Hand-over after visits to two road-tunnel operators and a chemical works' fire brigade.

They need a remote-controlled tracked robot for fires that are too hot and smoky for people. It blows the smoke out with a large fan, carries water mist on that air and attacks the fire with water and foam. We expect to build 40 a year.

**What it must do**
- Move 60,000 m³/h of air and carry at least 350 l/min of mist 25 m. The aim must reach from 15° down to 35° up.
- Throw two jets of 40 l/s each, one of fog and one of foam.
- Take two Storz 80 hoses (on G 3) and three Storz 65 (on G 2 1/2). The supply is 12 bar at the robot, with surges to 16 bar.
- Survive a snagged supply hose while the tracks pull with all their grip.
- Push wreckage with 15 kN, lift 300 kg at the front and drive at 4 km/h. Allow for 3 g shocks from kerbs.
- Run for 90 minutes at full fan and mist output.
- Stop and hold its position if the radio fails.

**Where it must fit**
- Gates 1.75 m wide and 2.5 m high, and 3.1 m of truck bed.
- At most 2,600 kg empty. It is unloaded by crane.

**Surroundings**
- Radiant heat, soot and dirty fire water. Whatever the dirt clogs must be cleaned on site, without lifting gear.
- It may stand in frost after use, so the crew must be able to empty the water system.

**Money and workshop**
The build cost should stay under €80,000. We are a sheet-metal, welding and machining shop. Tooling for the whole machine is limited to €30,000, and two fitters assemble each robot.

## Design

**What the fire and the hoses ask**

1. **Forces.** Each jet pushes back with 40 kg/s × 50 m/s = 2 kN. Pushing 15 kN at a grip of 0.8 takes 15 / (0.8 × 9.81) = 1.9 t of machine, so a very light hull would fail. I plan for 2,200 kg in plain steel. A snagged hose then sees about 0.8 × 21.6 = 17 kN.

2. **Diesel and oil, not batteries.** Fan, booster and cooling take an estimated 73 kW. Ninety minutes of that is 110 kWh, or about 730 kg of battery at 150 Wh/kg, over a quarter of the permitted mass. A 77 kW diesel drives a stack of hydraulic pumps instead. With 5 % in hand on an estimate, its output in hot air must still be worked out. Under way the controller cuts the fan back, because the engine cannot feed full fan and full travel together.

**Aiming air and water together**

3. **One pitching duct.** The fan hangs between two stands, with its axis 1,690 mm above the floor and its rim at 2,250. A turntable would have to fit into the 250 mm left under the gate, and the tracks already aim sideways. Both monitors stand on the duct, so one movement aims everything.

4. **Fan drive.** A shaft from the engine would need angle gears through the pitch axis, so a hydraulic motor sits in the duct. At 280 bar and 92 % efficiency its 45 cm³ give 184 N m. The blades need an estimated 170 N m at 2,240 rpm, a thin margin. The coupling is rated 325 N m.

5. **Outlet.** The 900 mm duct narrows to 702 mm. There 16.7 m³/s through 0.387 m² makes 43 m/s. Left at full bore, the air would leave at 26 m/s and carry the mist less far.

6. **Pitch.** Two 50/30 cylinders move the duct from -20° to +40°, and their strokes are the end stops. The jets, 410 mm above the axis, lift the nose with 2 × 2 kN × 0.41 m = 1.64 kN m. On the shortest arm, 124 mm, the cylinders pull 3.4 kN m at 110 bar. The rest is for off-centre weight and stiff hoses. Load-holding valves keep the angle.

7. **Rotor.** Twelve cast blades are clamped by their shanks between two aluminium hub halves. The shaft runs in two 6208 bearings. The air then passes thirteen guide vanes: twelve would meet all the blades at once and make a tone at 12 × 2,240 / 60 = 448 Hz, which unequal counts spread.

**Grip, pushing and rubble**

8. **Travel.** Pushing 15 kN asks 15 kN × 0.183 m / 2 = 1,370 N m of each sprocket, and a skid turn about 0.8 × 21.6 kN × 1.49 m / 4 / 1.18 m × 0.183 m = 1,000 N m. Each bought drive gives 1,900 N m, 3,000 at peak, and 68 rpm. The sprocket's middle stands 102 mm outside its 20 mm mounting plate, so a rib and a tie make a channel of that plate.

9. **Track tension.** At rated pull in reverse the idler takes 2 × 10.4 = 21 kN. Its recoil spring is preloaded to 25 kN, so it yields to a stone but not at rated pull. At the drives' peak in reverse, 2 × 3,000 / 0.183 = 33 kN, it gives way too, and the track could jump teeth, so the controller must yet be set to keep each track's reverse pull under 12.5 kN.

10. **Blade.** With the edge near the floor, 15 kN acts some 286 mm below the pivot and makes 4.3 kN m. One 63/35 cylinder holds that on a 132 mm arm with 32.5 kN, which is 151 bar of its permitted 180. That leaves 0.8 kN m for the blade's own weight, which is still to be added up. The bolted edge is wear steel.

**Five hoses, one manifold**

11. **Manifold.** All inlets enter one 114.3 × 6 tube, bolted to both hull walls so that a snagged hose pulls on the hull. With hinged ends, 17 kN in the middle makes 17 × 0.84 / 4 = 3.6 kN m, just where front and rear holes weaken the tube. The holes alone leave about 18 cm³ of section modulus, so 200 MPa, about the yield of 304. How much the welded-in nipples help must be worked out, or the wall thickened. A relief valve opens at 16 bar.

12. **Monitor hoses.** A stiff 100 mm hose cannot take all the pitch in its bend, so it has a swivel at each end.

13. **Mist.** A booster adds 10 bar, and a reducing valve limits the ring's feed to 20 bar. Seventy-two nozzles at 5.5 l/min give 396 l/min at 16 bar; after the feed hose's estimated loss of 4.6 bar about 390 remain. Eight of the same nozzles on rails round the deck spray a curtain beside the hull.

**Heat and losing the radio**

14. **Cooling.** The engine has the front cooler to itself. The oil's estimated 21 kW go to a side cooler of 0.5 kW/K, which keeps the oil 42 K above the air. The exhaust pipe is lagged inside the hull, except at its joints. Leaking oil could catch fire there, so removable lagged covers must go over them, the turbine and the engine's exhaust manifold. This need is missed: the compressor's air hose passes some 6 mm from the manifold and the bellows' clamp under 1 mm, which leaves no room for 15 mm of lagging. A new way for that hose, and covers that the engine's maker permits, must be worked out.

15. **Stop.** Two relays in series cut the drive supply. The spring brakes close, the cylinders lock and the fuel is cut. Either stop button does the same.

**Making forty a year**

- Hull: 6 mm S355 tub, 4 mm S235 floors and 2 mm DC01 covers, laser-cut, folded and welded. This needs no moulds and one press tool, for the raised frame of the hood's vent; bends must suit the press brake. Fenders, ribs and deck sides turn over to serve on either side, which saves drawings and programs.
- Bell mouth, cone and ring face are spun: simple mandrels, round shapes.
- Fan blades are investment-cast in A356. At 480 a year one die costs less than milling twisted blades from solid. Collars with flats set their angle.
- Rollers, axles, nipples and nozzles are turned from bar or tube.
- Water parts are mostly 304 stainless.
- Bought: engine, pumps, motors, cylinders, tracks, adjusters, bearings, valves, coolers, couplings, hoses, camera, controller and radios. Standard UCF208 units carry the pitch axis.

**Lines**

- Oil hoses and one cable reach the duct in loops behind the stands. These loops wear heat sleeves, and so do the pitch cylinders' short hoses above the deck and those of the travel motors and the blade's cylinder under the hull. Bare rubber could burst there and feed the fire with oil.
- Oil hoses and wires keep 50 mm from the exhaust lagging.
- Each cable has its own gland in the control box.

**Assembly and service**

1. Weld the frame; fit drives, wheels and tracks.
2. Lower in engine and pumps as one unit, then cooler, manifold and booster; raise the silencer from below.
3. Fit deck covers, rails and stands; slide tanks, oil cooler and batteries in from the sides.
4. Build the fan unit on a bench, hoist it between the stands and pin its cylinders.
5. Pin on the blade; fit monitor hoses, camera and side panels, and last the rear hood.

The rear hood has two latches and two screws and lifts off by hand to reach the strainers. A deck hatch opens over the pumps.

**Check against the brief**

- Air, 60,000 m³/h: to be tested; the motor has 8 % over the estimated torque.
- Mist, 350 l/min: about 390 by calculation; flow and the 25 m throw to be tested.
- Aim: met, -20° to +40°.
- Two jets of 40 l/s: nozzles are rated for it; pipe losses to be tested. The robot carries no foam agent, so this must come mixed into the supply, and then reaches the fog and mist too.
- Couplings: met, two G 3 and three G 2 1/2.
- 16 bar surges and snagged hose: not shown; the manifold's stress at its holes comes first, then a proof load.
- Push 15 kN: the drives and the grip on dry ground give it, and the cylinder if the blade's weight leaves it room; blade and arms to be tested. Wet ground gives less; does the buyer need the 15 kN there too, at the price of ballast? The permitted 2,600 kg would give it only down to a grip of 15 / (2.6 × 9.81) = 0.59, and raise a snagged hose's pull on dry ground to 0.8 × 25.5 = 20 kN.
- Lift 300 kg: the cylinder gives 4.4 kN m against 300 × 9.81 × 0.65 m = 1.9 kN m and the blade's own weight; arms to be tested.
- Speed: met, 4.7 km/h with the fan cut back.
- 3 g: engine bearers see about 30 MPa. Carrying 300 kg asks 3 × 1.9 = 5.7 kN m, and the blade's plate some 0.7 more, but the cylinder holds at most 5.8 at 180 bar: missed, a larger one is needed. The rest is to be tested.
- Running time: about 36 usable litres at 21 l/h give 1.7 h; to be tested.
- Radio failure: provided for; to be tested.
- Size: met, 1,574 wide over the hose clamps' wing nuts, 2,804 long and 2,250 high. With the fan fully raised it is about 2,420 high.
- Mass: about 2,200 kg estimated; to be weighed.
- Crane: needs a spreader frame. If only two of the four eyes carry, 2,600 kg put 12.8 kN on each, rated 14.7; their welded bosses are to be proof-loaded.
- Radiant heat: to be tested.
- Cleaning on site: met for strainers and nozzles, with a hexagon key and a spanner. The engine's air filter and the coolers sit behind screwed panels; to be tested.
- Frost: met. Manifold, risers and booster drain themselves, and the ring has a plug. The rails' feed hoses would stay full at three low points, so each of these has an automatic drain valve like the manifold's. Under the side rails the valves point at the fender above the hot tail pipe, so a tube leads their water through a close hole some 60 mm ahead of it, and leaves no opening over the pipe for leaked oil. Each valve opens under 0.3 bar, and the 0.46 m of water that can stand above it give only 0.05 bar. The front rail would stay half full, because its nozzles sit at mid-height, so it has a plug like the ring's at its underside.
- Cost, tooling and fitters' hours: not costed; before release they must be added up against €80,000, €30,000 and two fitters. Stock drives, turned-over sheet parts, spun shells and cast blades serve them.

One more weak spot remains. A seized hose swivel would force the hose into a much tighter bend, so before each use the crew pitches the duct through its whole range, with the hoses empty, and watches that all four swivels turn. One that seizes later could still burst the hose beside the crew, so this need is missed: that bend must be worked out, and a hose chosen that bears it at 16 bar, perhaps in a longer loop.

The model below still lacks the exhaust covers, such a monitor hose and a larger blade cylinder. I hold back its release for all three, and for the sums still open above.

design.py (build123d, millimetres) builds the pieces and their assembly, and ends with product, the parts list, where each made piece names the folder of its shop programs. Its other words: bodies: what moves as one, the first standing still; joins: how the copies of a body hold; joints: a tree, each at 0 in the pose drawn; loops: pins that close a linkage; couples: gears, screws, belts and cables; rolls: how it runs on the floor; cables: drawn only; order: each copy with the way it comes from, and how far; show: about six seconds of the product at work; along: threaded on before the wire is fixed; yearly: how many are made in a year; spec: the ratings, loads, sizes and flows of such a product; drives: what moves each axis; tools: tool points with their payload. Part 1 of 7:

FILE: design.py
"""Tracked smoke-exhaust and water-mist robot. x to the right, y forward from the rear panel, z up from the floor."""

import math

from build123d import *


# ---------------------------------------------------------------- hull
HALF, LENGTH = 750, 2300  # half the width; length
SILL, DECK, BELLY = 500, 995, 230  # heights of the hull's lower edge, its top and the tub's underside
SKIN, PANEL, PLATE = 2, 4, 6  # covers; fenders and shelves; tub, deck, ribs and end panels
SQUEEZED = 0.8 * SKIN  # a rubber gasket between its faces
EDGE = HALF - SKIN  # the frame ends under the side panels
FENDER = SILL + PANEL  # floor of the side bays
DECK_TOP = DECK - SKIN
DECK_UNDER = DECK_TOP - PLATE
WALL = 440  # outer face of the tub's walls
INSIDE = WALL - PLATE
TUB_REAR, TUB_KNEE, TUB_FRONT = 310, 580, 2015
DECK_REAR, DECK_FRONT, DECK_LAP = 600, 2020, 40
CENTRE_HALF = 470
RIB_Y, RIB_FLANGE = (780, 1220, 1965), 40
RIB_SCREW_Z = [(FENDER + DECK_UNDER) / 2 + 182 * k for k in (-1, 0, 1)]
CROSS_Y, CROSS = (820, 1270, 1660), (100, 50, 5)  # cross beams and their box section
NOSE_BEAM, PILLAR = (100, 100, 6), 80  # box section behind the blade's lugs; width of the wall under a pitch cylinder
REAR_TOP, FRONT_TOP, FRONT_KNEE, END_FLANGE = 690, 790, 830, 60
HOOD_CORNER, HOOD_R = 228, 700  # the rear hood's tangents meet at this y
HOOD_SLOPE = math.degrees(math.atan2(DECK - REAR_TOP - SKIN, HOOD_CORNER))
HOOD_Y = HOOD_CORNER + HOOD_R * math.tan(math.radians(HOOD_SLOPE / 2))  # the centre of its curve
HOOD_END, HOOD_SILL = 55.3, 53.7  # it is rolled right to its lower edge, so many degrees back from the top; where its frame's sill begins
NOSE_SLOPE = math.degrees(math.atan2(DECK - FRONT_KNEE, LENGTH - DECK_FRONT))
HOOD_HALF, HOOD_LAP, HOOD_NOTCH = 700, 22, 66  # the hood that lifts off: half its width, its lap on the frame, radius round a riser
HOOD_FRONT, HOOD_SCREWS = 3, [(x, 5.3) for x in (-200, 200)]  # angle at which its tongue ends; x and angle of its screws
HOOD_FOOT_AT, HOOD_FOOT_T = (40, 675), 5  # y and z of the screw that holds a leg of the hood's frame
VENT_ANGLE, VENT_RISE, VENT, VENT_BULGE, VENT_FLARE = 24, 25, (540, 330), 60, 32
VENT_SCREWS = [(x, y) for x in (-180, 0, 180) for y in (-147, 147)]
LATCH_X, LATCH_ANGLE, LATCH = 178, 47.5, (20, 116)
CATCH, CATCH_Z = 9, (-14, -7)  # how far a keeper reaches into its latch, and between which depths
GRIP_X, GRIP_L = 475, 30
RECESSES = ((-580, 49, 170, 118), (592, 47.5, 114, 128))  # x, angle on the hood, width, height
RECESS_X, RECESS_Y, RECESS_Z = 586, 130, 755
BONNET_Y, BONNET_KNEE, BONNET_NOSE, GRILLE_FOOT = 1440, 1900, 2100, 2200  # its back stays clear of the lowered nozzle ring
BONNET_TOP, BONNET_SHOULDER, BONNET_HALF, BONNET_CROWN, GRILLE_HALF = 1060, 1028, 354, 322, 297
BONNET_SCREWS = [(s * (BONNET_HALF + 18), y) for s in (-1, 1) for y in (1480, 1700, 1920)]
COVER_SCREW_X = (-690, -490, 490, 690)
CENTRE_SCREWS = [(s * (CENTRE_HALF - 14), y) for s in (-1, 1) for y in (720, 1000, 1310, 1630, 1940)]
SIDE_SCREWS = [(y + 24, z) for y in RIB_Y for z in RIB_SCREW_Z] + [(y, z) for y in (40, LENGTH - 40) for z in (540, 650)]
BUMPER_Z, BUMPER_H, BUMPER_OUT = 585, 160, 22
BUMPER_STUDS = [(x, z) for x in (480, 660) for z in (-16, 16)]
STOP_AT = (668, 1440)  # a stop button on each side of the deck
ANTENNA_AT = (280, 1280)  # a flat aerial on each side, under the duct
HATCH_Y, HATCH, HATCH_LAP = 1656, (140, 176), (20, 11)  # opening in the deck over each tank's filter
HATCH_SCREWS = [(s * (HATCH[0] + HATCH_LAP[0]) / 2, y) for s in (-1, 1) for y in (-60, 60)]
HEADLAMP_X, HEADLAMP_Y, GROMMET = 600, 2255, 20
CAMERA_AT, INTAKE_AT = (-585, 1870), (585, 1870)
MAST_BOLTS = [(x, y) for x in (-68, 68) for y in (-60, 60)]
CAMERA_RISER, CAMERA_TILT = 30, 252
EYE_NUT, EYE_TOP, EYE_ROOM = (36, 40), DECK + 1, 21  # the boss under a lifting eye: diameter and height, its top, and the radius that the covers leave round it
EYE_BOLTS = [(WALL + EYE_NUT[0] / 2, y) for y in (662, 1992)]  # four eyes round the centre of gravity, for a spreader frame whose rear slings lean back past the guard
TOW_EYE, TOW_T = (488, 250, 44, 48), 20  # y and z of its middle, bore, outer radius
AIR_ROWS, AIR_SLOTS, AIR_SLOT = 9, 12, (50, 130)  # cooling air: rows of holes in the front panel, slots in the shelf behind it
EXIT_Y, SIDE_SLOT, SIDE_SLOT_Z = 1855, (160, 14), range(550, 950, 22)  # where the engine's air leaves at the sides, ahead of the tanks; a slot, and the rows of slots
HATCH_SLOT, HATCH_SLOTS = (130, 8), (4, 32)  # the air of both coolers also leaves through the pump hatch

# ---------------------------------------------------------------- tracks
TRACK_X, TRACK_W, TRACK_PITCH, TRACK_LINKS = 590, 260, 96, 43
TRACK_IN, TRACK_BAND, TRACK_R = 170, 198, 220  # radii round a wheel: running face, carcass, tread
TEETH, TOOTH_R, WHEEL_T = 12, 188, 25
PITCH_R = TEETH * TRACK_PITCH / (2 * math.pi)
SPROCKET_Y = 430
WHEELBASE = (TRACK_LINKS - TEETH) * TRACK_PITCH / 2
IDLER_Y = SPROCKET_Y + WHEELBASE
ROLLER_Y, ROLLER_D, ROLLER_HALF, IDLER_HALF, SPACER = (755, 1050, 1345, 1640), 120, 85, 72, 7
ROLLER_Z = TRACK_R - TRACK_IN + ROLLER_D / 2
WHEEL_BEARING, WHEEL_SEAL, SEAL_ROOM = (30, 72, 19), (40, 72, 7), 9  # 6306, and a lip seal outside it
WHEEL_SHIM = (42, 30, 2)  # DIN 988, outside each spacer; chosen to fill what the welded beam or yoke leaves, less 0.2 to slide the wheel in
WHEEL_FLOAT, IDLER_HUB_D = 0.3, 96
BEAM_T, BEAM_TOP, BEAM_FOOT, BEAM_REAR, BEAM_FRONT = 10, 296, 85, 640, 1985
BEAM_HALF = ROLLER_HALF + SPACER + BEAM_T
DRIVE_X = TRACK_X - BEAM_HALF  # the travel drive's flange
DRIVE_PILOT, DRIVE_CIRCLE, HUB_PILOT, HUB_CIRCLE, DRIVE_BOLTS = 165, 192, 190, 215, 8
DRIVE_T, LUG_T = 20, 12
DRIVE_HALF, DRIVE_REACH = 125, 270  # half a drive plate's height, and how far ahead of the axle it keeps it
BRACE_Z, BRACE_W, BRACE_Y, WEB_Y = 110, 70, (SPROCKET_Y - 55, SPROCKET_Y + DRIVE_REACH - 10), TUB_KNEE + 10  # its two ribs: from the axle, width, rear and front end; the web up to the belly
TIE_NOSE, TIE_BEVEL, TIE_W = TUB_KNEE + BELLY - TRACK_R - BRACE_Z - BEAM_T, 4, 64  # where the upper rib meets the belly's slope, its bevels for that weld, and its width there
YOKE_Y, YOKE_T, ADJUSTER_L = IDLER_Y - 200, 20, 320  # the yoke's rear face and its web
SLIDE, SLIDE_PLAY, SLIDE_BACK, FORK = (90, 56), 0.6, 55, (150, 312)  # an idler's slide blocks, how far they can be let back, and the heights of the beam's fork
IDLER_STACK = IDLER_HALF + SPACER + LUG_T + BEAM_T  # from its middle to a slide block's outer face
IDLER_WASHER = (37, 13, 3)  # ISO 7093 M12
ROLLER_END_ROOM, IDLER_END_ROOM = 0.8, 1.5  # at each end of an axle; the idler's takes up the thickness scatter of yoke leg and slide block, 1.13 at worst
LASHING_Y, LASHING_Z = [y - LUG_T / 2 for y in (CROSS_Y[0], YOKE_Y - ADJUSTER_L)], 205  # eyes in line with the beam's bulkheads

# ---------------------------------------------------------------- fan; y from the pitch axis
PIVOT_Y, PIVOT_Z = 1000, 1690
RIM_Y, RIM_R, BEAD_D, THROAT_Y, BORE, DUCT_T = -380, 560, 16, -200, 450, 3
BARREL_R = BORE + DUCT_T
JOINT_Y, JOINT_R, JOINT_BOLT_R, JOINT_BOLTS, FLANGE_T = 340, 492, 476, 12, 8
OUTLET_Y, OUTLET_R = 520, 351
RING_Y, RING_DEPTH, RING_KNEE, RING_STUD_R, RING_STUDS = OUTLET_Y + DUCT_T, 52, 398, 430, 8
RING_T, RING_BACK, RING_BAND = 6, 12, 5
RING_R = BARREL_R - RING_BAND
NOZZLES, NOZZLE_R, G18 = 72, 379, (9.73, 0.907)  # G 1/8 seats
JET_D, JET_R, JET_ANGLE, JET_DISH = 1.2, 0.9, 31, 4.6
FEED_ANGLE = 155  # of the ring's inlet, seen from behind, from the right
GUARD_R, GUARD_BOLT_R, MESH_PITCH, MESH_WEB, MESH_T = 520, 535, 40, 3, 3
ROTOR_Y, BLADES, ROTOR_PHASE = -140, 12, 7
HUB_R, HUB_T, HUB_WEB, HUB_GAP, HUB_BOLT_R, BOSS_D, BOSS_BOLT_R = 150, 28, 14, 0.2, 137, 70, 52
ROOT_D, COLLAR_R, COLLAR, COLLAR_FLATS = 30, 114, (46, 12), 36  # a blade's shank; its collar: radius, diameter and height, across its flats
HUB_LAND, HUB_PINCH = 70, 0.04
BALANCE_R = 88
BLADE_ANGLE, FOILS, FOIL_CAMBER, FOIL_EDGE = 44, ((160, 100, 0, 11), (441, 124, -17, 6)), 0.05, 1.4  # at the root; radius, chord, twist, thickness
DRUM_Y, DRUM_R, DRUM_L, VANES, VANE_R, VANE_TURN = -75, 155, 210, 13, 300, 30
PLATE_BOLT_R, PLATE_BOLTS = 131, 8  # the motor plate's screws
MOUNT_Y, MOUNT_T, MOUNT_BOLT_R = DRUM_Y + DRUM_L, 10, 96  # front of the motor plate
SLEEVE_D, SLEEVE_L, SLEEVE_FLANGE, CAP_T, CAP_SCREW_R = 110, 210, 15, 12, 47.5
FAN_BEARING, FAN_SEAL, SEAT_DEPTH = (40, 80, 18), (40, 62, 7), 22  # 6208
SLEEVE_Y = MOUNT_Y + SLEEVE_FLANGE - SLEEVE_L
ADAPTER_D, ADAPTER_L, ADAPTER_STEP, SAE_B = 216, 145, 90, (101.6, 146)  # SAE B pilot and bolt spacing
COUPLING_HUB, SPIDER, MOTOR_SHAFT = 45, 24, (25.4, 60)  # jaw coupling size 38; the motor's shaft, from its flange
COUPLING_L, COUPLING_SCREW, SIGHT_D = 2 * COUPLING_HUB + SPIDER, 15, 10  # its length; its set screws, from each end; the holes in the adapter round it
MOTOR_Y = SLEEVE_Y + SLEEVE_L + ADAPTER_L
SHAFT_REAR, SHAFT_FRONT = (32, -164, -110), (30, 166, 166 + COUPLING_HUB)  # keyed ends: diameter, from, to
COUPLING_END = SHAFT_FRONT[1] + COUPLING_L - SLEEVE_Y - SLEEVE_L  # in the adapter
LOCK_AT = 13  # of the cap nut's set screw, from its face
HUB_KEY, COUPLING_KEY = (10, 8, 45), (8, 7, 40)  # DIN 6885 A
SIDE_BEAM, SIDE_BEAM_T, SIDE_BEAM_Y = 100, 5, -90
SIDE_X = BARREL_R + SIDE_BEAM / 2
HOSE_HOLE, DRAIN_Y = (285, 12), 235  # y and angle at which the oil hoses pass the barrel; y of the motor's leak line
STAND_X, STAND_T, STAND_FOOT, STAND_HALF, STAND_HEAD = 610, 12, 10, 200, 80
STAND_BOLTS = [(x, y) for x in (560, 685) for y in (825, 1175)] + [(490, 1415), (490, 1535)]
STAND_TOE = 1540  # the stand runs on beside its cylinder
FLANGE_BEARING_UNIT_A = 130  # side of the flange
FLANGE_BEARING_UNIT_W = 100  # hub diameter at the flange
FLANGE_BEARING_UNIT_E = 102  # bolt spacing
FLANGE_BEARING_UNIT_HOLE = 16  # bolt hole
FLANGE_BEARING_UNIT_G = 16  # flange thickness
FLANGE_BEARING_UNIT_HUB = 36  # height of the housing
FLANGE_BEARING_UNIT_I = 21  # height of the bearing's middle
FLANGE_BEARING_UNIT_BORE = 40  # shaft diameter
FLANGE_BEARING_UNIT_SEAT = 80  # ball seat of the insert
FLANGE_BEARING_UNIT_B = 49.2  # inner ring's length
FLANGE_BEARING_UNIT_SHORT = 19  # inner ring from the middle to its short end
FLANGE_BEARING_UNIT_BO = 21  # insert's outer ring width
FLANGE_BEARING_UNIT_RIM = 51.8  # inner ring's outside
FLANGE_BEARING_UNIT_GRUB = 8  # two grub screws, 120 degrees apart
FLANGE_BEARING_UNIT_KEY = 4  # hexagon key for them
FLANGE_BEARING_UNIT_END = 8  # grub screws from the long end
UCF_HIGH = FLANGE_BEARING_UNIT_I - FLANGE_BEARING_UNIT_SHORT + FLANGE_BEARING_UNIT_B
CYLINDER_X = 515
LUG_H, LUG_GAP, PIN_D = 45, 32, 25
PIN_GRIP, PIN_SLOT, PIN_EDGE = LUG_GAP + 2 * LUG_T + 0.7, 1.3, 4  # from a pin's head to its groove; the groove's width; beyond it
EXTERNAL_CIRCLIP_T = 1.2  # DIN 471 25 x 1.2
EXTERNAL_CIRCLIP_LUG = 4.4  # height of the lugs, across the ring
EXTERNAL_CIRCLIP_B = 3  # ring's width opposite the gap
EXTERNAL_CIRCLIP_HOLE = 2  # plier holes
EXTERNAL_CIRCLIP_WIDE = 4  # width of a lug, along the ring
EXTERNAL_CIRCLIP_GROOVE = 23.9  # groove diameter
EXTERNAL_CIRCLIP_GAP = 4.2  # gap between the lugs, fitted
PITCH_TOP = (PIVOT_Y + 290, PIVOT_Z - SIDE_BEAM / 2 - LUG_H)  # y and z of the cylinders' pins
PITCH_BASE = (1480, DECK_TOP + STAND_FOOT + LUG_H)
PITCH_RAM, PITCH_CLOSED = (50, 30, 270), 513  # bore, rod, stroke; they bottom at -20 deg and reach 40.5

# ---------------------------------------------------------------- water
PIPE_D, PIPE_T, ELBOW_R = 88.9, 3, 82.5  # DN80; elbows to EN 10253, 2D
PORT_Z, SMALL_PORTS, LARGE_PORTS = 600, (-155, 0, 155), (-320, 320)
G3, G25, G15, G114, G1, G12 = (87.88, 2.309), (75.18, 2.309), (47.8, 2.309), (41.91, 2.309), (33.25, 2.309), (20.96, 1.814)  # ISO 228 pipe threads
MANIFOLD_Y, MANIFOLD_D, MANIFOLD_T, END_T = 80, 114.3, 6, 12  # its wall and its end plates bear the pull of the supply hoses
MANIFOLD_HALF = INSIDE - SKIN - END_T  # a shim lies between each end and the tub's wall
END_BOLTS, END_EDGE = [(y, z) for y in (-54, 54) for z in (-62, 62)], 18
NIPPLE_L, NIPPLE_END = 90, -42
RISER_X, RISER_Y, RISER_JOINT, DECK_PIPE_Z, HOSE_X = 345, 400, 912, 1108, 695
RISER_FLANGE, RISER_BOLTS = (150, 124, 12), [(x, y) for x in (-60, 60) for y in (-46, 46)]  # joins a deck pipe to its riser under the hood
BRACKET, BRACKET_BOLTS = (180, 65), [(y, -43) for y in (-75, 75)]  # ties that flange to the tub's wall: length and height; y and z from the flange's underside
RISER_TOP, DECK_PIPE_FOOT = RISER_JOINT - RISER_FLANGE[2], RISER_JOINT + SQUEEZED + RISER_FLANGE[2]
COLLAR_Z = (950, 1002)  # the rubber collar round a deck pipe, where it leaves the hood
HOSE_D, HOSE_BORE, HOSE_END = 100, 80, 85  # a monitor's hose, and how far from its tail's weld it leaves the ferrule
TAIL_L, TAIL_COLLAR, TAIL_STEM, BARBS, BARB_PITCH = 80, (13, 48.5), 18, 4, 13  # its collar: where it begins, radius; the stem begins behind it
FERRULE_D, CRIMP = 106, 1  # the barbs and the crimped ferrule each go so far into the hose
CLAMP_FLANGE, CLAMP_STUB, CLAMP_RIM, CLAMP_BEAD = 106, 21.5, 2.85, 97  # clamp joint: the face of DIN 32676 DN80, in the heavy-duty make for 20 bar
CLAMP_Z = DECK_PIPE_Z + ELBOW_R + CLAMP_STUB + SQUEEZED / 2
HOSE_STRAP_Z, HOSE_STRAP_ANGLE = 1475, 58  # a strap on the hose's upright run, and one so far round its bend
VALVE_L = 80  # a monitor's valve
MONITOR_X, MONITOR_Z, MONITOR_Y, MONITOR_END, MONITOR_FLANGE = 403, 410, -25, 250, (170, 12, 140)
FLANGE_BOLTS, HOSE_SWIVEL_L = 8, 32
HOUSING_T, KEEPER_T, THRUST_T = 20, 8, 1.5  # the upper swivel's housing, its keeper and the thrust ring under this
ROTOR_COLLAR, ROTOR_BORE, O_RING, O_RING_Z = (108, 6.7), 76, (82, 3.5), 5.5  # its rotor: collar's diameter and thickness, bore, seal and the middle of its groove
FLANGE_X = HOSE_X - ELBOW_R - HOSE_SWIVEL_L  # face of the upper swivel's flange
STAY_Y = (80, 210)
STAY_WRAP, STAY_TOE = 25, 10  # a stay's saddle: degrees round the barrel to each side, and the height of its ends
STAY_KNEE, STAY_HEAD = (48, 490, 30), (34, 15)  # half-width, height and radius where its post leaves the saddle; half-width so far under the pipe's axis
RAIL_X, RAIL_D, RAIL_T, RAIL_UP, RAIL_BEND, FRONT_RAIL_D = 726, 16, 2.5, 35, 48, 20
RAIL_POST_Y, RAIL_JET_Y, FRONT_POST_X, FRONT_POST_Y = (690, 1300, 1780), (760, 1700), 285, 2284
BOOSTER_Y, BOOSTER_OUTLET, BOOSTER_DRAIN = 520, (105, 110), (30, -70, -58)  # x and height of its outlet, and its drain, from its axis
RAIL_FEED_X, DRAIN_X, DRAIN_SOCKET, RISER_DRAIN = -150, 70, (27, 20), 28  # on the manifold; a socket's size; its height on a riser
DRAIN_HOLES = [(-265, 290), (265, 290), (BOOSTER_DRAIN[0], 290)]  # where the drain tubes pass the shelf, behind the tub
RAIL_DRAIN_Y = 265  # where a spray rail's drain tube passes the fender, clear of the hot tail pipe
RELIEF_X, RELIEF_OUTLET, BLEED_X, BLEED_HOLE_Y = 150, (62, 55), 245, 262  # on the manifold; how far along and below its axis the relief valve's outlet ends
MIST_STUB_L, MIST_STUB_Y = 80, MANIFOLD_Y + 48
RELIEF_Y = MIST_STUB_Y + MIST_STUB_L + RELIEF_OUTLET[0]
SILENCER_X, SILENCER_Y, SILENCER_Z, SILENCER_D, SILENCER_HALF, STRAP_X = -20, 170, 405, 140, 313, 210
EXHAUST_D, EXHAUST_UP, EXHAUST_X, EXHAUST_BEND, TAIL_PIPE_MITRE = 60, 27, 385, 90, 45
OUTLET_STUB = (90, 50)  # the silencer's outlet: how far inside it, and outside to the tail pipe's clamp
TAIL_PIPE_L = HALF - SILENCER_HALF + SILENCER_X - OUTLET_STUB[1] - 35  # along its axis
EXHAUST_JOINT, EXHAUST_SLEEVE, LAGGING, LAGGING_GRIP = 680, 70, 15, 1  # y and length of the clamp between elbow and downpipe; the wrap's thickness, and how tight it is laced
TURBINE, BELLOWS_L, DOWNPIPE_Y = (215, 150, 300), 110, (1150, 1060)  # the turbine's outlet on the engine; y of the downpipe's bends

# ---------------------------------------------------------------- pushing blade
PLOUGH_TOP, PLOUGH_LEAN, PLOUGH_H, PLOUGH_T = (2500, 745), 18, 360, 8
LIP_L, LIP_BEND, PLOUGH_DOWN = 100, 40, 29  # the lip is folded forward, so that it cuts at 61 deg once the arms have swung down to the floor
STRIP_T, STRIP_H, STRIP_OUT = 10, 90, 24
STRIP_BOLTS = [(x, LIP_L - 48) for x in (-700, -600, -400, -200, 0, 200, 400, 600, 700)] + [(x, LIP_L - 20) for x in range(-700, 701, 200)]
BACKBONE, BACKBONE_AT, PLOUGH_RIB_X = 80, 290, (150, 450, 650)
ARM_X, ARM_T, ARM_PIVOT = 395, 20, (TUB_FRONT + LUG_H, 290)
ARM_PLAY = 2  # of an arm's bushes between their lugs; it takes up the scatter of the two weldments' widths, 1.93 at worst
ARM_TOOLING = [(70, 30), (260, 110)]  # holes that hold it on the mill
LIFT_BASE, LIFT_RAM, LIFT_CLOSED = (TUB_FRONT + LUG_H, 440), (63, 35, 90), 403  # bore, rod, stroke; it bottoms with the blade raised

# ---------------------------------------------------------------- power and control
FLYWHEEL_Y, CRANK_Z, MOUNT_X, MOUNT_AT, BEARER_Z, MOUNT_H = 1230, 500, 340, (150, 560), 380, 50
SAE_4, SAE_4_BOLTS = (361.95, 381, 403.2), 12  # flywheel housing SAE J617 no. 4: pilot, bolt circle, flange
COOLER_Y, COOLER, COOLER_BOLTS = 2075, (630, 80, 456), [(x, y) for x in (-345, 345) for y in (-20, 20)]
ENGINE_FAN, SHROUD_D, COOLER_STUB_X = (735, 230), 416, 293  # the fan's y and z on the engine; its tips run 10 inside the shroud
OIL_COOLER, OIL_COOLER_AT, OIL_COOLER_BOLTS = (66, 390, 460), (680, 1020), [(x, y) for x in (-60, 40) for y in (-150, 150)]  # its core; the middle of the core's inner face
OIL_COOLER_PORTS = [(-50, -OIL_COOLER[1] / 2, 56), (-30, OIL_COOLER[1] / 2, 406)]  # in and out
TANK, TANK_X, TANK_Y, TANK_T, FILLER_Y, FILTER_Y = (280, 480, 380), 595, 1500, 3, 195, 116  # 45.9 l inside, so 13 % of air stays over 40 l
TANK_SHIFT, PROBE_Y, PLUG_AT = 40, -150, (50, 21)  # a tank goes in so far ahead of its place; its level probe; x and z of its drain plug
SUCTION_AT, CASE_AT, SUCTION_SOCKET = (-190, 76), (160, 226), (56, 24)  # y and z of the oil tank's two ports, both under the oil
TANK_BOLTS = [(x, s * (TANK[1] / 2 + 18)) for s in (-1, 1) for x in (-90, 90)]
BATTERY, BATTERY_AT, BATTERY_GAP, HOLD_T = (278, 175, 190), (-595, 1010), 8.4, 5  # two lie side by side under one strap, whose rods keep them apart
BATTERY_BOLTS, BATTERY_ROD = [(-90, 0), (90, 0)], 230
FUSE = (90, 50, 28)
FUSE_SCREWS = [(s * (FUSE[0] / 2 + 8), 0) for s in (-1, 1)]
BOX, BOX_AT, BOX_LIP = (400, 300, 130), (440, 680), 22  # length, height, depth; y and z of its middle
BOX_FLOOR = SKIN + PLATE  # the face of its mounting plate
BOX_BOLTS = [(x, y) for x in (-216, 216) for y in (-132, 132)]
LID_SCREWS = [(x, s * (BOX[1] / 2 + 13)) for s in (-1, 1) for x in (-180, -60, 60, 180)]
FOAM, FOAM_SQUEEZED, LID_FLANGE, BREATHER_AT = 5, 3.4, 12, (-110, 60)
GLANDS = [(46 * (k - 2.5), z) for k in range(6) for z in (74, 108)]
BOARD, BOARD_AT, STANDOFF = (160, 110, 1.6), (75, 65), 10
BOARD_HOLES = [(x, y) for x in (-75, 0, 75) for y in (-50, 50)]
TERMINALS = {"J1": (-68, -22), "J2": (-32, -44), "J3": (48, -44), "J4": (-68, 22), "J5": (-35, 44), "J6": (38, 44)}  # on the board
CONTROLLER_AT, RECEIVER_AT, VIDEO_AT = (50, -70), (-105, 75), (-125, -45)
VALVES_AT, VALVE_BOLTS = (600, 500), [(x, y) for x in (-60, 60) for y in (-195, 195)]
SECTIONS = {name: 62 * (k - 2) for k, name in enumerate(("booster", "blade", "pitch", "couplers", "brakes"))}  # y on the valve block
TRAVEL_HOSE_X = 225  # where the travel motors' hoses pass the belly
BOOSTER_BOLTS = [(x, y) for x in (-210, 175) for y in (-58, 58)]
CLEANER_BOLTS = [(-112, 0), (112, 0)]
FILTER_STUDS, RECESS_BOLTS = [(-52, 0), (52, 0)], [(-70, 25), (70, 25)]
BAY_BOLTS = [(TANK_X + x, TANK_Y + y) for x, y in TANK_BOLTS] + [(RECESS_X + x, RECESS_Y + y) for x, y in RECESS_BOLTS]
LEFT_BAY_BOLTS = [(-BATTERY_AT[0] - x, BATTERY_AT[1] + y) for x, y in BATTERY_BOLTS]  # as on the right
RIGHT_BAY_BOLTS = [(VALVES_AT[0] + x, VALVES_AT[1] + y) for x, y in VALVE_BOLTS] + [(INTAKE_AT[0] + x, INTAKE_AT[1] + y) for x, y in CLEANER_BOLTS]
STRAP_BOLTS = [(x, SILENCER_Y + y) for x in (-STRAP_X, STRAP_X) for y in (-92, 92)]
SLOT_X, HOSE_SLOT, RAM_SLOT = 395, (760, 60, 170), (1280, 50, 90)  # where lines pass the centre deck: y, width, length
PUMP_HATCH_Y, PUMP_HATCH, PUMP_HATCH_LAP = 970, (600, 480), 24  # opening in the centre deck
PUMP_HATCH_SCREWS = [(s * (PUMP_HATCH[0] + PUMP_HATCH_LAP) / 2, PUMP_HATCH_Y + y) for s in (-1, 1) for y in (-220, 0, 220)]

X, Y, Z = Vector(1, 0, 0), Vector(0, 1, 0), Vector(0, 0, 1)
SIDES = (-1, 1)
CUT = Mode.SUBTRACT
CLEAR = {3: 3.4, 4: 4.5, 5: 5.5, 6: 6.6, 8: 9, 10: 11, 12: 13.5, 14: 15.5, 16: 17.5, 20: 22}  # clearance holes
HEXAGON = {4: (7, 2.8, 3.2), 5: (8, 3.5, 4.7), 6: (10, 4, 5.2), 8: (13, 5.3, 6.8), 10: (16, 6.4, 8.4), 12: (18, 7.5, 10.8), 14: (21, 8.8, 12.8), 20: (30, 12.5, 18)}  # across flats, head, nut
SOCKET = {3: (5.5, 2.5), 4: (7, 3), 5: (8.5, 4), 6: (10, 5), 8: (13, 6), 10: (16, 8), 12: (18, 10)}  # head, key
CLINCH = {4: (5.4, 7.9), 5: (6.4, 8.7)}  # self-clinching nuts: shank, body
WELD_NUT = (14, 6.5, 10.5)  # DIN 929 M8: across flats, height, the hole for its pilot
BUTTON = {4: (7.6, 2.2, 2.5), 5: (9.5, 2.75, 3), 6: (10.5, 3.3, 4), 8: (14, 4.4, 5)}  # head, its height, key


# ================================================================ features
def sin(degrees):
    return math.sin(math.radians(degrees))


def cos(degrees):
    return math.cos(math.radians(degrees))


def tan(degrees):
    return math.tan(math.radians(degrees))


def circle_of(r, count, first=0):
    return [(r * cos(first + 360 * k / count), r * sin(first + 360 * k / count)) for k in range(count)]


def at(point, way=Z, across=None):
    """A place with its z along way, and its x along across."""
    way = Vector(way).normalized()
    return Location(Plane(origin=point, z_dir=way, x_dir=across or (Y if abs(way.X) > 0.999 else X - way * way.X)))


def block(x, y, z, r=0, along=Axis.Z, mode=Mode.ADD):
    """A box between limits, with the edges along one axis rounded."""
    box = Solid.make_box(x[1] - x[0], y[1] - y[0], z[1] - z[0], Plane((x[0], y[0], z[0])))
    add(box.fillet(r, box.edges().filter_by(along)) if r else box, mode=mode)


def rod(start, end, d, mode=Mode.ADD):
    run = Vector(end) - Vector(start)
    add(Solid.make_cylinder(d / 2, run.length, Plane(at(start, run))), mode=mode)


def drill(points, d, depth, way=-Z):
    add([Solid.make_cylinder(d / 2, depth, Plane(at(p, way))) for p in points], mode=CUT)


def holes(points, d):
    """Round holes in the open sketch."""
    with Locations(*points):
        Circle(d / 2, mode=CUT)


def window(x, y, r):
    """A rounded opening between limits in the open sketch."""
    with Locations(((x[0] + x[1]) / 2, (y[0] + y[1]) / 2)):
        RectangleRounded(x[1] - x[0], y[1] - y[0], r, mode=CUT)


def course(points, closed=False):
    """Lines through points; a point with a radius after its coordinates is rounded off."""
    spots, edges = [(Vector(p[0]), p[1]) if isinstance(p[0], (tuple, Vector)) else (Vector(p[0], p[1]), p[2] if len(p) > 2 else 0) for p in points], []
    corners = []
    for k, (p, r) in enumerate(spots):
        if not r:
            corners.append((p, None, p))
            continue
        back, on = (spots[k - 1][0] - p).normalized(), (spots[(k + 1) % len(spots)][0] - p).normalized()
        half = back.get_angle(on) / 2
        corners.append((p + back * (r / tan(half)), p + (back + on).normalized() * (r / sin(half) - r), p + on * (r / tan(half))))
    for k, (start, middle, end) in enumerate(corners):
        if middle is not None:
            edges.append(Edge.make_three_point_arc(start, middle, end))
        following = corners[(k + 1) % len(corners)][0]
        if (closed or k + 1 < len(corners)) and (following - end).length > 1e-6:
            edges.append(Edge.make_line(end, following))
    return Wire(edges)


def outline(*points):
    """A face inside (x, y) or (x, y, corner radius) points."""
    face = Face(course(points, closed=True))
    return face if face.normal_at().Z > 0 else -face


def strip(points, t, on_line=False):
    """The section of a sheet that lies left of a line; a point's third number is its inner bend radius (else 1.5 t), or the line's own."""
    spots = [Vector(p[0], p[1]) for p in points]
    lefts = [Z.cross(b - a).normalized() for a, b in zip(spots, spots[1:])]
    near, far = [], []
    for k, p in enumerate(spots):
        a, b = lefts[max(k - 1, 0)], lefts[min(k, len(lefts) - 1)]
        q, turn = p + (a + b) * (t / (1 + a.dot(b))), a.cross(b).Z
        r = points[k][2] - t * (on_line and turn > 0) if len(points[k]) > 2 else 1.5 * t
        near.append((p.X, p.Y, r + t * (turn > 0) if turn else 0))
        far.append((q.X, q.Y, r + t * (turn < 0) if turn else 0))
    return outline(*near, *far[::-1])


def turned(*points, mode=Mode.ADD):
    """Revolves (radius, z) points about z."""
    revolve(Plane.XZ * outline(*points), Axis.Z, mode=mode)


def hexagon(across, z0, z1, mode=Mode.ADD):
    with BuildSketch(Plane.XY.offset(z0)) as flats:
        RegularPolygon(across / 2, 6, major_radius=False)
    extrude(flats.sketch, z1 - z0, mode=mode)


def on_hood(x, angle, out=0):
    """A place on the rear hood's curve, so many degrees back from its top."""
    normal = Vector(0, -sin(angle), cos(angle))
    return at(Vector(x, HOOD_Y, DECK - HOOD_R) + normal * (HOOD_R + out), normal)


def on_nose(x, y, out=0):
    """A place on the front cover's slope."""
    normal = Vector(0, sin(NOSE_SLOPE), cos(NOSE_SLOPE))
    return at(Vector(x, y, DECK - (y - DECK_FRONT) * tan(NOSE_SLOPE)) + normal * out, normal)


# ================================================================ stock shapes and standard parts
def make_tube(d, wall, length):
    with BuildPart() as tube:
        with BuildSketch():
            Circle(d / 2)
            Circle(d / 2 - wall, mode=CUT)
        extrude(amount=length)
    return tube.part


def make_box_tube(w, h, wall, length):
    with BuildPart() as tube:
        with BuildSketch():
            RectangleRounded(w, h, 2 * wall)
            RectangleRounded(w - 2 * wall, h - 2 * wall, wall, mode=CUT)
        extrude(amount=length / 2, both=True)
    return tube.part


def make_shell(r, t, length, cuts=()):
    """A rolled cylinder of outer radius r along z, its butt seam toward +y; cuts: (angle, z, diameter)."""
    with BuildPart() as shell:
        with BuildSketch(Plane.XZ.rotated((0, 0, 90 + math.degrees(0.1 / r)))):
            with Locations((r - t / 2, length / 2)):
                Rectangle(t, length)
        revolve(axis=Axis.Z, revolution_arc=360 - math.degrees(0.2 / r))
        for angle, z, d in cuts:
            drill([((r + 1) * cos(angle), (r + 1) * sin(angle), z)], d, 20, (-cos(angle), -sin(angle), 0))
    return shell.part


def make_hoop(r, d):
    with BuildPart() as hoop:
        with BuildSketch(Plane.XZ):
            with Locations((r, 0)):
                Circle(d / 2)
        revolve(axis=Axis.Z, revolution_arc=360 - math.degrees(0.1 / r))
    return hoop.part


def make_annulus(outer, inner, t, bolts=(), d=0):
    with BuildPart() as ring:
        with BuildSketch():
            Circle(outer)
            if inner:
                Circle(inner, mode=CUT)
            if bolts:
                holes(bolts, d)
        extrude(amount=t)
    return ring.part


def make_screw(name):
    """An ISO 4017, 4762 or 7380 screw by its name."""
    kind, size = name.split(" M")
    d, length = map(int, size.split("x"))
    with BuildPart() as screw:
        if kind == "ISO4017":
            across, high, _ = HEXAGON[d]
            turned((0, 0), (0.58 * across, 0), (0.58 * across, high - 0.06 * across), (across / 2, high), (0, high))
            hexagon(across, 0, high, Mode.INTERSECT)
        elif kind == "ISO4762":
            head, key = SOCKET[d]
            turned((0, 0), (head / 2, 0), (head / 2, 0.9 * d), (head / 2 - 0.1 * d, d), (0, d))
            hexagon(key, 0.45 * d, d, CUT)
        else:
            head, high, key = BUTTON[d]
            turned((0, 0), (head / 2, 0), (head / 2, 0.2 * high), (0.38 * head, 0.7 * high), (0.24 * head, high), (0, high))
            hexagon(key, 0.35 * high, high, CUT)
        turned((0, -length), (d / 2 - 0.6, -length), (d / 2, 0.6 - length), (d / 2, 0), (0, 0))
    return screw.part


def make_nut(name):
    """An ISO 4032 nut, or an ISO 7040 one with its locking collar."""
    kind, d = name.split(" M")[0], int(name.split(" M")[1])
    across, _, high = HEXAGON[d]
    with BuildPart() as nut:
        hexagon(across, 0, high)
        if kind == "ISO7040":
            turned((0, high), (0.47 * across, high), (0.4 * across, high + 0.3 * d), (0, high + 0.3 * d))
        drill([(0, 0, 0)], d, 2 * high, Z)
    return nut.part


def make_washer(outside, bore, t):
    return make_annulus(outside / 2, bore / 2, t)


def make_inner_ring(bore, outside, width):
    return make_tube(bore + 0.32 * (outside - bore), 0.16 * (outside - bore), width)


def make_outer_ring(bore, outside, width):
    """With the balls and both seals."""
    inner, lip = bore / 2 + 0.16 * (outside - bore) + 0.1, outside / 2 - 0.14 * (outside - bore)
    with BuildPart() as ring:
        turned((inner, 0.5), (lip, 0.5), (lip, 0), (outside / 2 - 0.6, 0), (outside / 2, 0.6), (outside / 2, width - 0.6), (outside / 2 - 0.6, width), (lip, width), (lip, width - 0.5), (inner, width - 0.5))
    return ring.part


def make_key(width, height, length):
    with BuildPart() as key:
        with BuildSketch():
            SlotOverall(length, width)
        extrude(amount=height)
    return key.part


def make_elbow():
    """Starts at the origin along z and leaves along x."""
    with BuildPart() as elbow:
        with BuildSketch():
            Circle(PIPE_D / 2)
            Circle(PIPE_D / 2 - PIPE_T, mode=CUT)
        revolve(axis=Axis((ELBOW_R, 0, 0), Y), revolution_arc=90)
    return elbow.part


def make_cylinder_barrel(bore, rod_d, stroke):
    """Oil cylinder: rear pin along y at the origin, rod toward +x, ports toward +z."""
    end, top = 91 + stroke, bore / 2 + 15
    with BuildPart() as barrel:
        rod((29, 0, 0), (end + 73, 0, 0), bore + 10)
        chamfer(barrel.edges().filter_by(GeomType.CIRCLE), 2)
        for x in (55, end):
            rod((x, 0, 0), (x, 0, top), 25)
        drill([(55, 0, top), (end, 0, top)], 16.7, 12)
        rod((51, 0, 0), (end, 0, 0), bore, CUT)
        rod((60, 0, 0), (end + 73, 0, 0), rod_d + 0.1, CUT)
        rod((0, -15, 0), (0, 15, 0), 50)
        block((0, 29), (-15, 15), (-20, 20))
        rod((0, -15, 0), (0, 15, 0), PIN_D, CUT)
    return barrel.part


def make_cylinder_rod(bore, rod_d, closed):
    with BuildPart() as piston:
        rod((51, 0, 0), (91, 0, 0), bore - 0.1)
        rod((91, 0, 0), (closed - 27, 0, 0), rod_d - 0.1)
        rod((closed, -15, 0), (closed, 15, 0), 50)
        block((closed - 29, closed), (-15, 15), (-20, 20))
        rod((closed, -15, 0), (closed, 15, 0), PIN_D, CUT)
    return piston.part


def make_lug():
    """Stands on y = 0; a pair takes a pin."""
    with BuildPart() as lug:
        with BuildSketch():
            Polygon((-36, 0), (36, 0), (27 * cos(12), LUG_H + 27 * sin(12)), (-27 * cos(12), LUG_H + 27 * sin(12)), align=None)
            with Locations((0, LUG_H)):
                Circle(27)
            holes([(0, LUG_H)], PIN_D)
        extrude(amount=LUG_T)
    return lug.part


def make_pin():
    """Its head lies on z = 0; a circlip holds its far end."""
    r, groove, end = PIN_D / 2 - 0.05, EXTERNAL_CIRCLIP_GROOVE / 2, -PIN_GRIP - PIN_SLOT - PIN_EDGE
    with BuildPart() as pin:
        turned((0, end), (r - 1, end), (r, end + 1), (r, end + PIN_EDGE), (groove, end + PIN_EDGE), (groove, -PIN_GRIP), (r, -PIN_GRIP), (r, 0), (16, 0), (16, 5), (15, 6), (0, 6))
    return pin.part


def make_external_circlip_ring():
    inner = EXTERNAL_CIRCLIP_GROOVE / 2  # it sits on the groove's floor
    across = EXTERNAL_CIRCLIP_GAP / 2 + EXTERNAL_CIRCLIP_WIDE / 2  # from the middle to a plier hole
    with BuildPart() as ring:
        with BuildSketch() as flat:
            with Locations((0, 0.2 * EXTERNAL_CIRCLIP_B)):
                Circle(inner + 0.8 * EXTERNAL_CIRCLIP_B)  # off centre: the ring thins towards its lugs
            with Locations((-across, -0.6 * inner), (across, -0.6 * inner)):
                Rectangle(EXTERNAL_CIRCLIP_WIDE, inner + EXTERNAL_CIRCLIP_LUG, align=(Align.CENTER, Align.MAX))
            Circle(inner + EXTERNAL_CIRCLIP_LUG, mode=Mode.INTERSECT)
            Circle(inner, mode=Mode.SUBTRACT)
            Rectangle(EXTERNAL_CIRCLIP_GAP, inner + 2 * EXTERNAL_CIRCLIP_LUG, align=(Align.CENTER, Align.MAX), mode=Mode.SUBTRACT)
            fillet(flat.vertices(), 0.15 * EXTERNAL_CIRCLIP_B)
            down = math.sqrt((inner + EXTERNAL_CIRCLIP_LUG - EXTERNAL_CIRCLIP_HOLE) ** 2 - across**2)
            with Locations((-across, -down), (across, -down)):
                Circle(EXTERNAL_CIRCLIP_HOLE / 2, mode=Mode.SUBTRACT)  # for the pliers
        extrude(amount=EXTERNAL_CIRCLIP_T)
    return ring.part


def make_weld_nut(d, across, high, hole):
    with BuildPart() as nut:
        hexagon(across, 0, high)
        rod((0, 0, -0.8), (0, 0, 0), hole - 0.1)
        drill([(0, 0, high)], d, 2 * high)
    return nut.part


def make_eye_bolt():
    """Its collar lies on z = 0. The ring turns on its screw into the sling's pull; both are drawn as one"""
    with BuildPart() as bolt:
        turned((0, -24), (6.8, -24), (8, -22.8), (8, 0), (17.5, 0), (17.5, 5.4), (4, 12), (0, 12))
        with Locations(at((0, 0, 32), Y)):
            Torus(24.5, 7)
    return bolt.part


# ================================================================ welded frame
def make_belly():
    """Between the walls; it rises over the travel motors."""
    with BuildPart() as belly:
        with BuildSketch(Plane.YZ):
            add(strip([(TUB_REAR + 5, SILL - 5), (TUB_KNEE, BELLY), (TUB_FRONT, BELLY), (TUB_FRONT, SILL)], PLATE))
        extrude(amount=INSIDE, both=True)
        slope = lambda x, z: Plane(at((x, TUB_KNEE + BELLY - z, z), (0, -1, -1)))
        with BuildSketch(slope(EXHAUST_X, SILENCER_Z + EXHAUST_UP - 2)):  # exhaust
            RectangleRounded(EXHAUST_D + 16, 1.5 * EXHAUST_D + 22, 32)
        with BuildSketch(*[slope(s * TRAVEL_HOSE_X, 320) for s in SIDES]):  # travel hoses
            RectangleRounded(110, 110, 20)
        extrude(amount=-PLATE, mode=CUT)
        drill([(0, 1450, BELLY)], 60, PLATE, Z)  # under the sump's plug
        block((105, 180), (TUB_FRONT - PLATE, TUB_FRONT), (345, 385), 18, Axis.Y, CUT)  # the blade's hoses
    return belly.part


def make_wall():
    with BuildPart() as wall:
        with BuildSketch(Plane.YZ):
            add(outline((PLATE, SILL), (TUB_REAR - 6, SILL), (TUB_KNEE - 6, BELLY), (TUB_FRONT + 8, BELLY), (TUB_FRONT + 8, SILL, 20), (LENGTH - PLATE, SILL), (LENGTH - PLATE, FRONT_TOP - 10),
                        (DECK_FRONT - 10, DECK_UNDER), (DECK_REAR, DECK_UNDER), (300, 905), (PLATE, REAR_TOP - 10)))
            for y in CROSS_Y:
                window((y - CROSS[0] / 2 - 0.3, y + CROSS[0] / 2 + 0.3), (BELLY - 20, BELLY + PLATE + CROSS[1]), 10)
            window((RIB_Y[0] + 40, RIB_Y[1] - 30), (700, 945), 30)
            window((RIB_Y[1] + 60, PITCH_BASE[0] - PILLAR / 2), (885, 945), 20)  # beside a tank it opens only for lines, and so shields it from the engine's air
            window((PITCH_BASE[0] + PILLAR / 2, TANK_Y + FILLER_Y), (885, 945), 20)
            for (y, z), rear in ((SUCTION_AT, 45), (CASE_AT, 80)):
                window((TANK_Y + y - rear, TANK_Y + y + TANK_SHIFT + 40), (FENDER + z - 42, FENDER + z + 42), 20)
            window((EXIT_Y - SIDE_SLOT[0] / 2, EXIT_Y + SIDE_SLOT[0] / 2), (560, 945), 30)
            window((160, 225), (560, 730), 20)
            window((670, 765), (535, 850), 20)
            holes([(MANIFOLD_Y + y, PORT_Z + z) for y, z in END_BOLTS], CLEAR[12])
            holes([(RISER_Y + y, RISER_TOP + z) for y, z in BRACKET_BOLTS], CLEAR[10])
            holes([(BOX_AT[0] + y, BOX_AT[1] + z) for y, z in BOX_BOLTS], 6)
        extrude(amount=PLATE)
    return wall.part


def make_fender():
    """Turned over, it serves on the left; the spare holes drain it."""
    with BuildPart() as fender:
        with BuildSketch():
            Polygon((WALL, 0), (EDGE, 0), (EDGE, LENGTH), (WALL, LENGTH), align=None)
            holes(BAY_BOLTS + LEFT_BAY_BOLTS + RIGHT_BAY_BOLTS, WELD_NUT[2])
            holes([(OIL_COOLER_AT[0] + x, OIL_COOLER_AT[1] + y) for x, y in OIL_COOLER_BOLTS], CLEAR[8])
            holes([(RAIL_X, RAIL_DRAIN_Y)], CLEAR[10])  # for a spray rail's drain tube
        extrude(amount=PANEL)
    return fender.part


def make_rear_shelf():
    with BuildPart() as shelf:
        with BuildSketch():
            Polygon((-INSIDE, 0), (INSIDE, 0), (INSIDE, DECK_REAR), (-INSIDE, DECK_REAR), align=None)
            holes([(x, BOOSTER_Y + y) for x, y in BOOSTER_BOLTS] + STRAP_BOLTS, WELD_NUT[2])
            holes([(RELIEF_X, RELIEF_Y)], 50)
            holes([(DRAIN_X, MANIFOLD_Y), (RAIL_FEED_X, RAIL_VALVE.position.Y + RAIL_VALVE_DRAIN[2])], 30)
            holes(DRAIN_HOLES + [(BLEED_X, BLEED_HOLE_Y)], 14)
        extrude(amount=PANEL)
    return shelf.part


def make_front_shelf():
    with BuildPart() as shelf:
        with BuildSketch():
            Polygon((-INSIDE, TUB_FRONT - 15), (INSIDE, TUB_FRONT - 15), (INSIDE, LENGTH), (-INSIDE, LENGTH), align=None)
            holes([(x, COOLER_Y + y) for x, y in COOLER_BOLTS], WELD_NUT[2])
            with Locations((0, LENGTH - 20 - AIR_SLOT[1] / 2)):
                with GridLocations(AIR_SLOT[0] + 18, 0, AIR_SLOTS, 1):
                    RectangleRounded(*AIR_SLOT, 10, mode=CUT)
        extrude(amount=PANEL)
    return shelf.part


def make_air_baffle():
    """Closes the tub and the bonnet round the cooler, so that no hot air gets back in front of it."""
    half, tongue = COOLER[0] / 2 + 2, BONNET_HALF - 23
    right = [(half, FENDER + COOLER[2] + 2, 3), (half, FENDER + 7), (half + 50, FENDER + 7, 2), (half + 50, FENDER), (INSIDE, FENDER), (INSIDE, DECK - 16, 3), (tongue, DECK - 16, 2), (tongue, BONNET_SHOULDER + 8, 5)]
    with BuildPart() as baffle:
        with BuildSketch(Plane.XZ):
            add(outline(*right, *[(-p[0], *p[1:]) for p in right[::-1]]))
        extrude(amount=3)
    return baffle.part


def make_tow_eye():
    """Wraps round the belly's knee, ahead of the silencer."""
    y, z, bore, r = TOW_EYE
    with BuildPart() as eye:
        with BuildSketch(Plane.YZ):
            add(outline((y - r, TUB_KNEE + BELLY - y + r), (TUB_KNEE, BELLY, 2.5 * PLATE), (CROSS_Y[0], BELLY), (CROSS_Y[0], BELLY - 10), (TUB_KNEE, z - r, 200), (y - r, z - r, r)))
            holes([(y, z)], bore)
        extrude(amount=TOW_T / 2, both=True)
    return eye.part

def make_lashing_eye():
    """Stands on y = 0."""
    r, high = 26, 27
    with BuildPart() as eye:
        with BuildSketch():
            Polygon((-45, 0), (45, 0), (r * cos(30), high + r * sin(30)), (-r * cos(30), high + r * sin(30)), align=None)
            with Locations((0, high)):
                Circle(r)
            holes([(0, high)], 28)
        extrude(amount=LUG_T / 2, both=True)
    return eye.part


def make_eye_nut():
    """Stands through the deck, against the tub's wall, and is welded to both; z = 0 is its top."""
    r, high = EYE_NUT[0] / 2, EYE_NUT[1]
    with BuildPart() as boss:
        turned((0, -high), (r, -high), (r, -0.5), (r - 0.5, 0), (0, 0))
        drill([(0, 0, 0)], 16, high)
    return boss.part


def make_rib():
    """Its flange takes the side panel's screws; upside down, it serves on the left."""
    half = (DECK_UNDER - FENDER) / 2
    with BuildPart() as rib:
        with BuildSketch():
            add(strip([(WALL, 0), (EDGE, 0), (EDGE, RIB_FLANGE)], PLATE))
        extrude(amount=half, both=True)
        for z in (-205, 15):
            block((WALL + 35, EDGE - 45), (0, PLATE), (z, z + 190), 25, Axis.Y, CUT)
        drill([(EDGE, 24, z - FENDER - half) for z in RIB_SCREW_Z], 6, PLATE, -X)
    return rib.part


def make_deck_side():
    """Turned over, it serves on the left: the camera and the air intake have the same holes."""
    with BuildPart() as deck:
        with BuildSketch():
            Polygon((INSIDE - 8, DECK_REAR), (EDGE, DECK_REAR), (EDGE, DECK_FRONT - 4), (INSIDE - 8, DECK_FRONT - 4), align=None)
            holes(STAND_BOLTS, CLEAR[12])
            holes([INTAKE_AT], 104)
            holes([(INTAKE_AT[0] + x, INTAKE_AT[1] + y) for x, y in MAST_BOLTS], WELD_NUT[2])
            holes([p for p in CENTRE_SCREWS if p[0] > 0] + [(x, y) for x in COVER_SCREW_X[2:] for y in (DECK_REAR + 20, DECK_FRONT - 22)], 6)
            holes([(RAIL_X, y) for y in RAIL_POST_Y], CLEAR[6])
            holes([(TANK_X + x, HATCH_Y + y) for x, y in HATCH_SCREWS], 6)
            with Locations((TANK_X, HATCH_Y)):
                RectangleRounded(*HATCH, 20, mode=CUT)
            holes([STOP_AT], 22.3)
            holes(EYE_BOLTS, EYE_NUT[0] + 0.4)
        extrude(amount=PLATE)
    return deck.part


def port_opening():
    """Round the five inlets, in the open sketch."""
    SlotCenterToCenter(2 * LARGE_PORTS[1], 104, mode=CUT)
    holes([(x, 0) for x in LARGE_PORTS], 136)


def surround_screws():
    return [(x, z) for x in (-238, -78, 78, 238) for z in (-72, 68)]


def make_rear_panel():
    with BuildPart() as panel:
        with BuildSketch(Plane.XY.offset(FENDER - PORT_Z)):
            add(strip([(-EDGE, END_FLANGE), (-EDGE, 0), (EDGE, 0), (EDGE, END_FLANGE)], PLATE))
        extrude(amount=REAR_TOP - FENDER)
        with BuildSketch(Plane.XZ):
            SlotCenterToCenter(2 * LARGE_PORTS[1], 104)
        extrude(amount=-PLATE, mode=CUT)
        drill([(x, 0, z) for x, z in surround_screws()], 6, PLATE, Y)
        drill([(s * x, 0, BUMPER_Z - PORT_Z + z) for s in SIDES for x, z in BUMPER_STUDS], CLEAR[8], PLATE, Y)
        for s in SIDES:
            drill([(s * EDGE, y, z - PORT_Z) for y, z in SIDE_SCREWS + [HOOD_FOOT_AT] if y < END_FLANGE], 6, PLATE, -s * X)
    return panel.part


def make_front_panel():
    with BuildPart() as panel:
        with BuildSketch(Plane.XY.offset(FENDER)):
            add(strip([(EDGE, -END_FLANGE), (EDGE, 0), (-EDGE, 0), (-EDGE, -END_FLANGE)], PLATE))
        extrude(amount=FRONT_TOP - 1 - FENDER)
        for s in SIDES:
            drill([(s * EDGE, y - LENGTH, z) for y, z in SIDE_SCREWS if y > LENGTH - END_FLANGE], 6, PLATE, -s * X)
        with Locations(*[Pos(29 * (k - (27 + row % 2) / 2), 0, FRONT_TOP - 28 - 29 * row) * Rot(0, 45, 0) for row in range(AIR_ROWS) for k in range(28 + row % 2)]):  # cooling air
            Box(15, 3 * PLATE, 15, mode=CUT)
    return panel.part


def make_engine_bearer():
    """Carries an engine mount; z = 0 is its top, and its end at +x is welded to the wall."""
    with BuildPart() as bearer:
        with BuildSketch(Plane.YZ.offset(-50)):
            add(strip([(55, -70), (55, 0), (-55, 0), (-55, -70)], 6))
        extrude(amount=INSIDE - MOUNT_X + 50)
        drill([(0, 0, 0)], CLEAR[12], 6)
    return bearer.part


# ================================================================ undercarriage
def make_track_beam():
    """The top of the beam; the idler's disc runs back into its notch."""
    with BuildPart() as top:
        with BuildSketch(Plane.XY.offset(BEAM_TOP - BEAM_T)):
            add(outline((-BEAM_HALF, BEAM_REAR), (BEAM_HALF, BEAM_REAR), (BEAM_HALF, YOKE_Y + 10), (-BEAM_HALF, YOKE_Y + 10)))
            window((-WHEEL_T - 5, WHEEL_T + 5), (IDLER_Y - SLIDE_BACK - TRACK_IN, IDLER_Y), 10)
        extrude(amount=BEAM_T)
    return top.part


def make_beam_side():
    """Its front is a fork, in which the idler's slide block runs."""
    high, root = BEAM_TOP - BEAM_T, IDLER_Y - SLIDE[0] / 2 - SLIDE_BACK
    under, over = (TRACK_R + s * (SLIDE[1] + SLIDE_PLAY) / 2 for s in SIDES)
    way = [(BEAM_FRONT, under - 3), (BEAM_FRONT - 6, under), (root, under, 8), (root, over, 8), (BEAM_FRONT - 6, over), (BEAM_FRONT, over + 3)]
    with BuildPart() as side:
        with BuildSketch(Plane.YZ):
            add(outline((BEAM_REAR, BEAM_FOOT, 10), (ROLLER_Y[-1] + 70, BEAM_FOOT, 30), (IDLER_Y - 60, FORK[0], 30), (BEAM_FRONT, FORK[0], 10), *way, (BEAM_FRONT, high, 10), (IDLER_Y - 30, FORK[1], 60),
                        (YOKE_Y + 70, FORK[1], 30), (YOKE_Y + 20, high, 10), (BEAM_REAR, high)))
            holes([(y, ROLLER_Z) for y in ROLLER_Y], CLEAR[12])
            with Locations((YOKE_Y - 60, TRACK_R - 10)):
                SlotOverall(70, 36, mode=CUT)  # to the grease nipple
        extrude(amount=BEAM_T)
    return side.part


def make_drive_plate():
    with BuildPart() as plate:
        with BuildSketch():
            half, reach = DRIVE_HALF, DRIVE_REACH
            add(outline((-half, -half, 70), (reach, -half, 30), (reach + 45, -85, 20), (reach + 65, -85, 5), (reach + 65, 68, 15), (reach, half, 30), (-half, half, 70)))
            Circle(DRIVE_PILOT / 2 + 0.05, mode=CUT)
            holes(circle_of(DRIVE_CIRCLE / 2, DRIVE_BOLTS, 22.5), CLEAR[12])
        extrude(amount=DRIVE_T)
    return plate.part
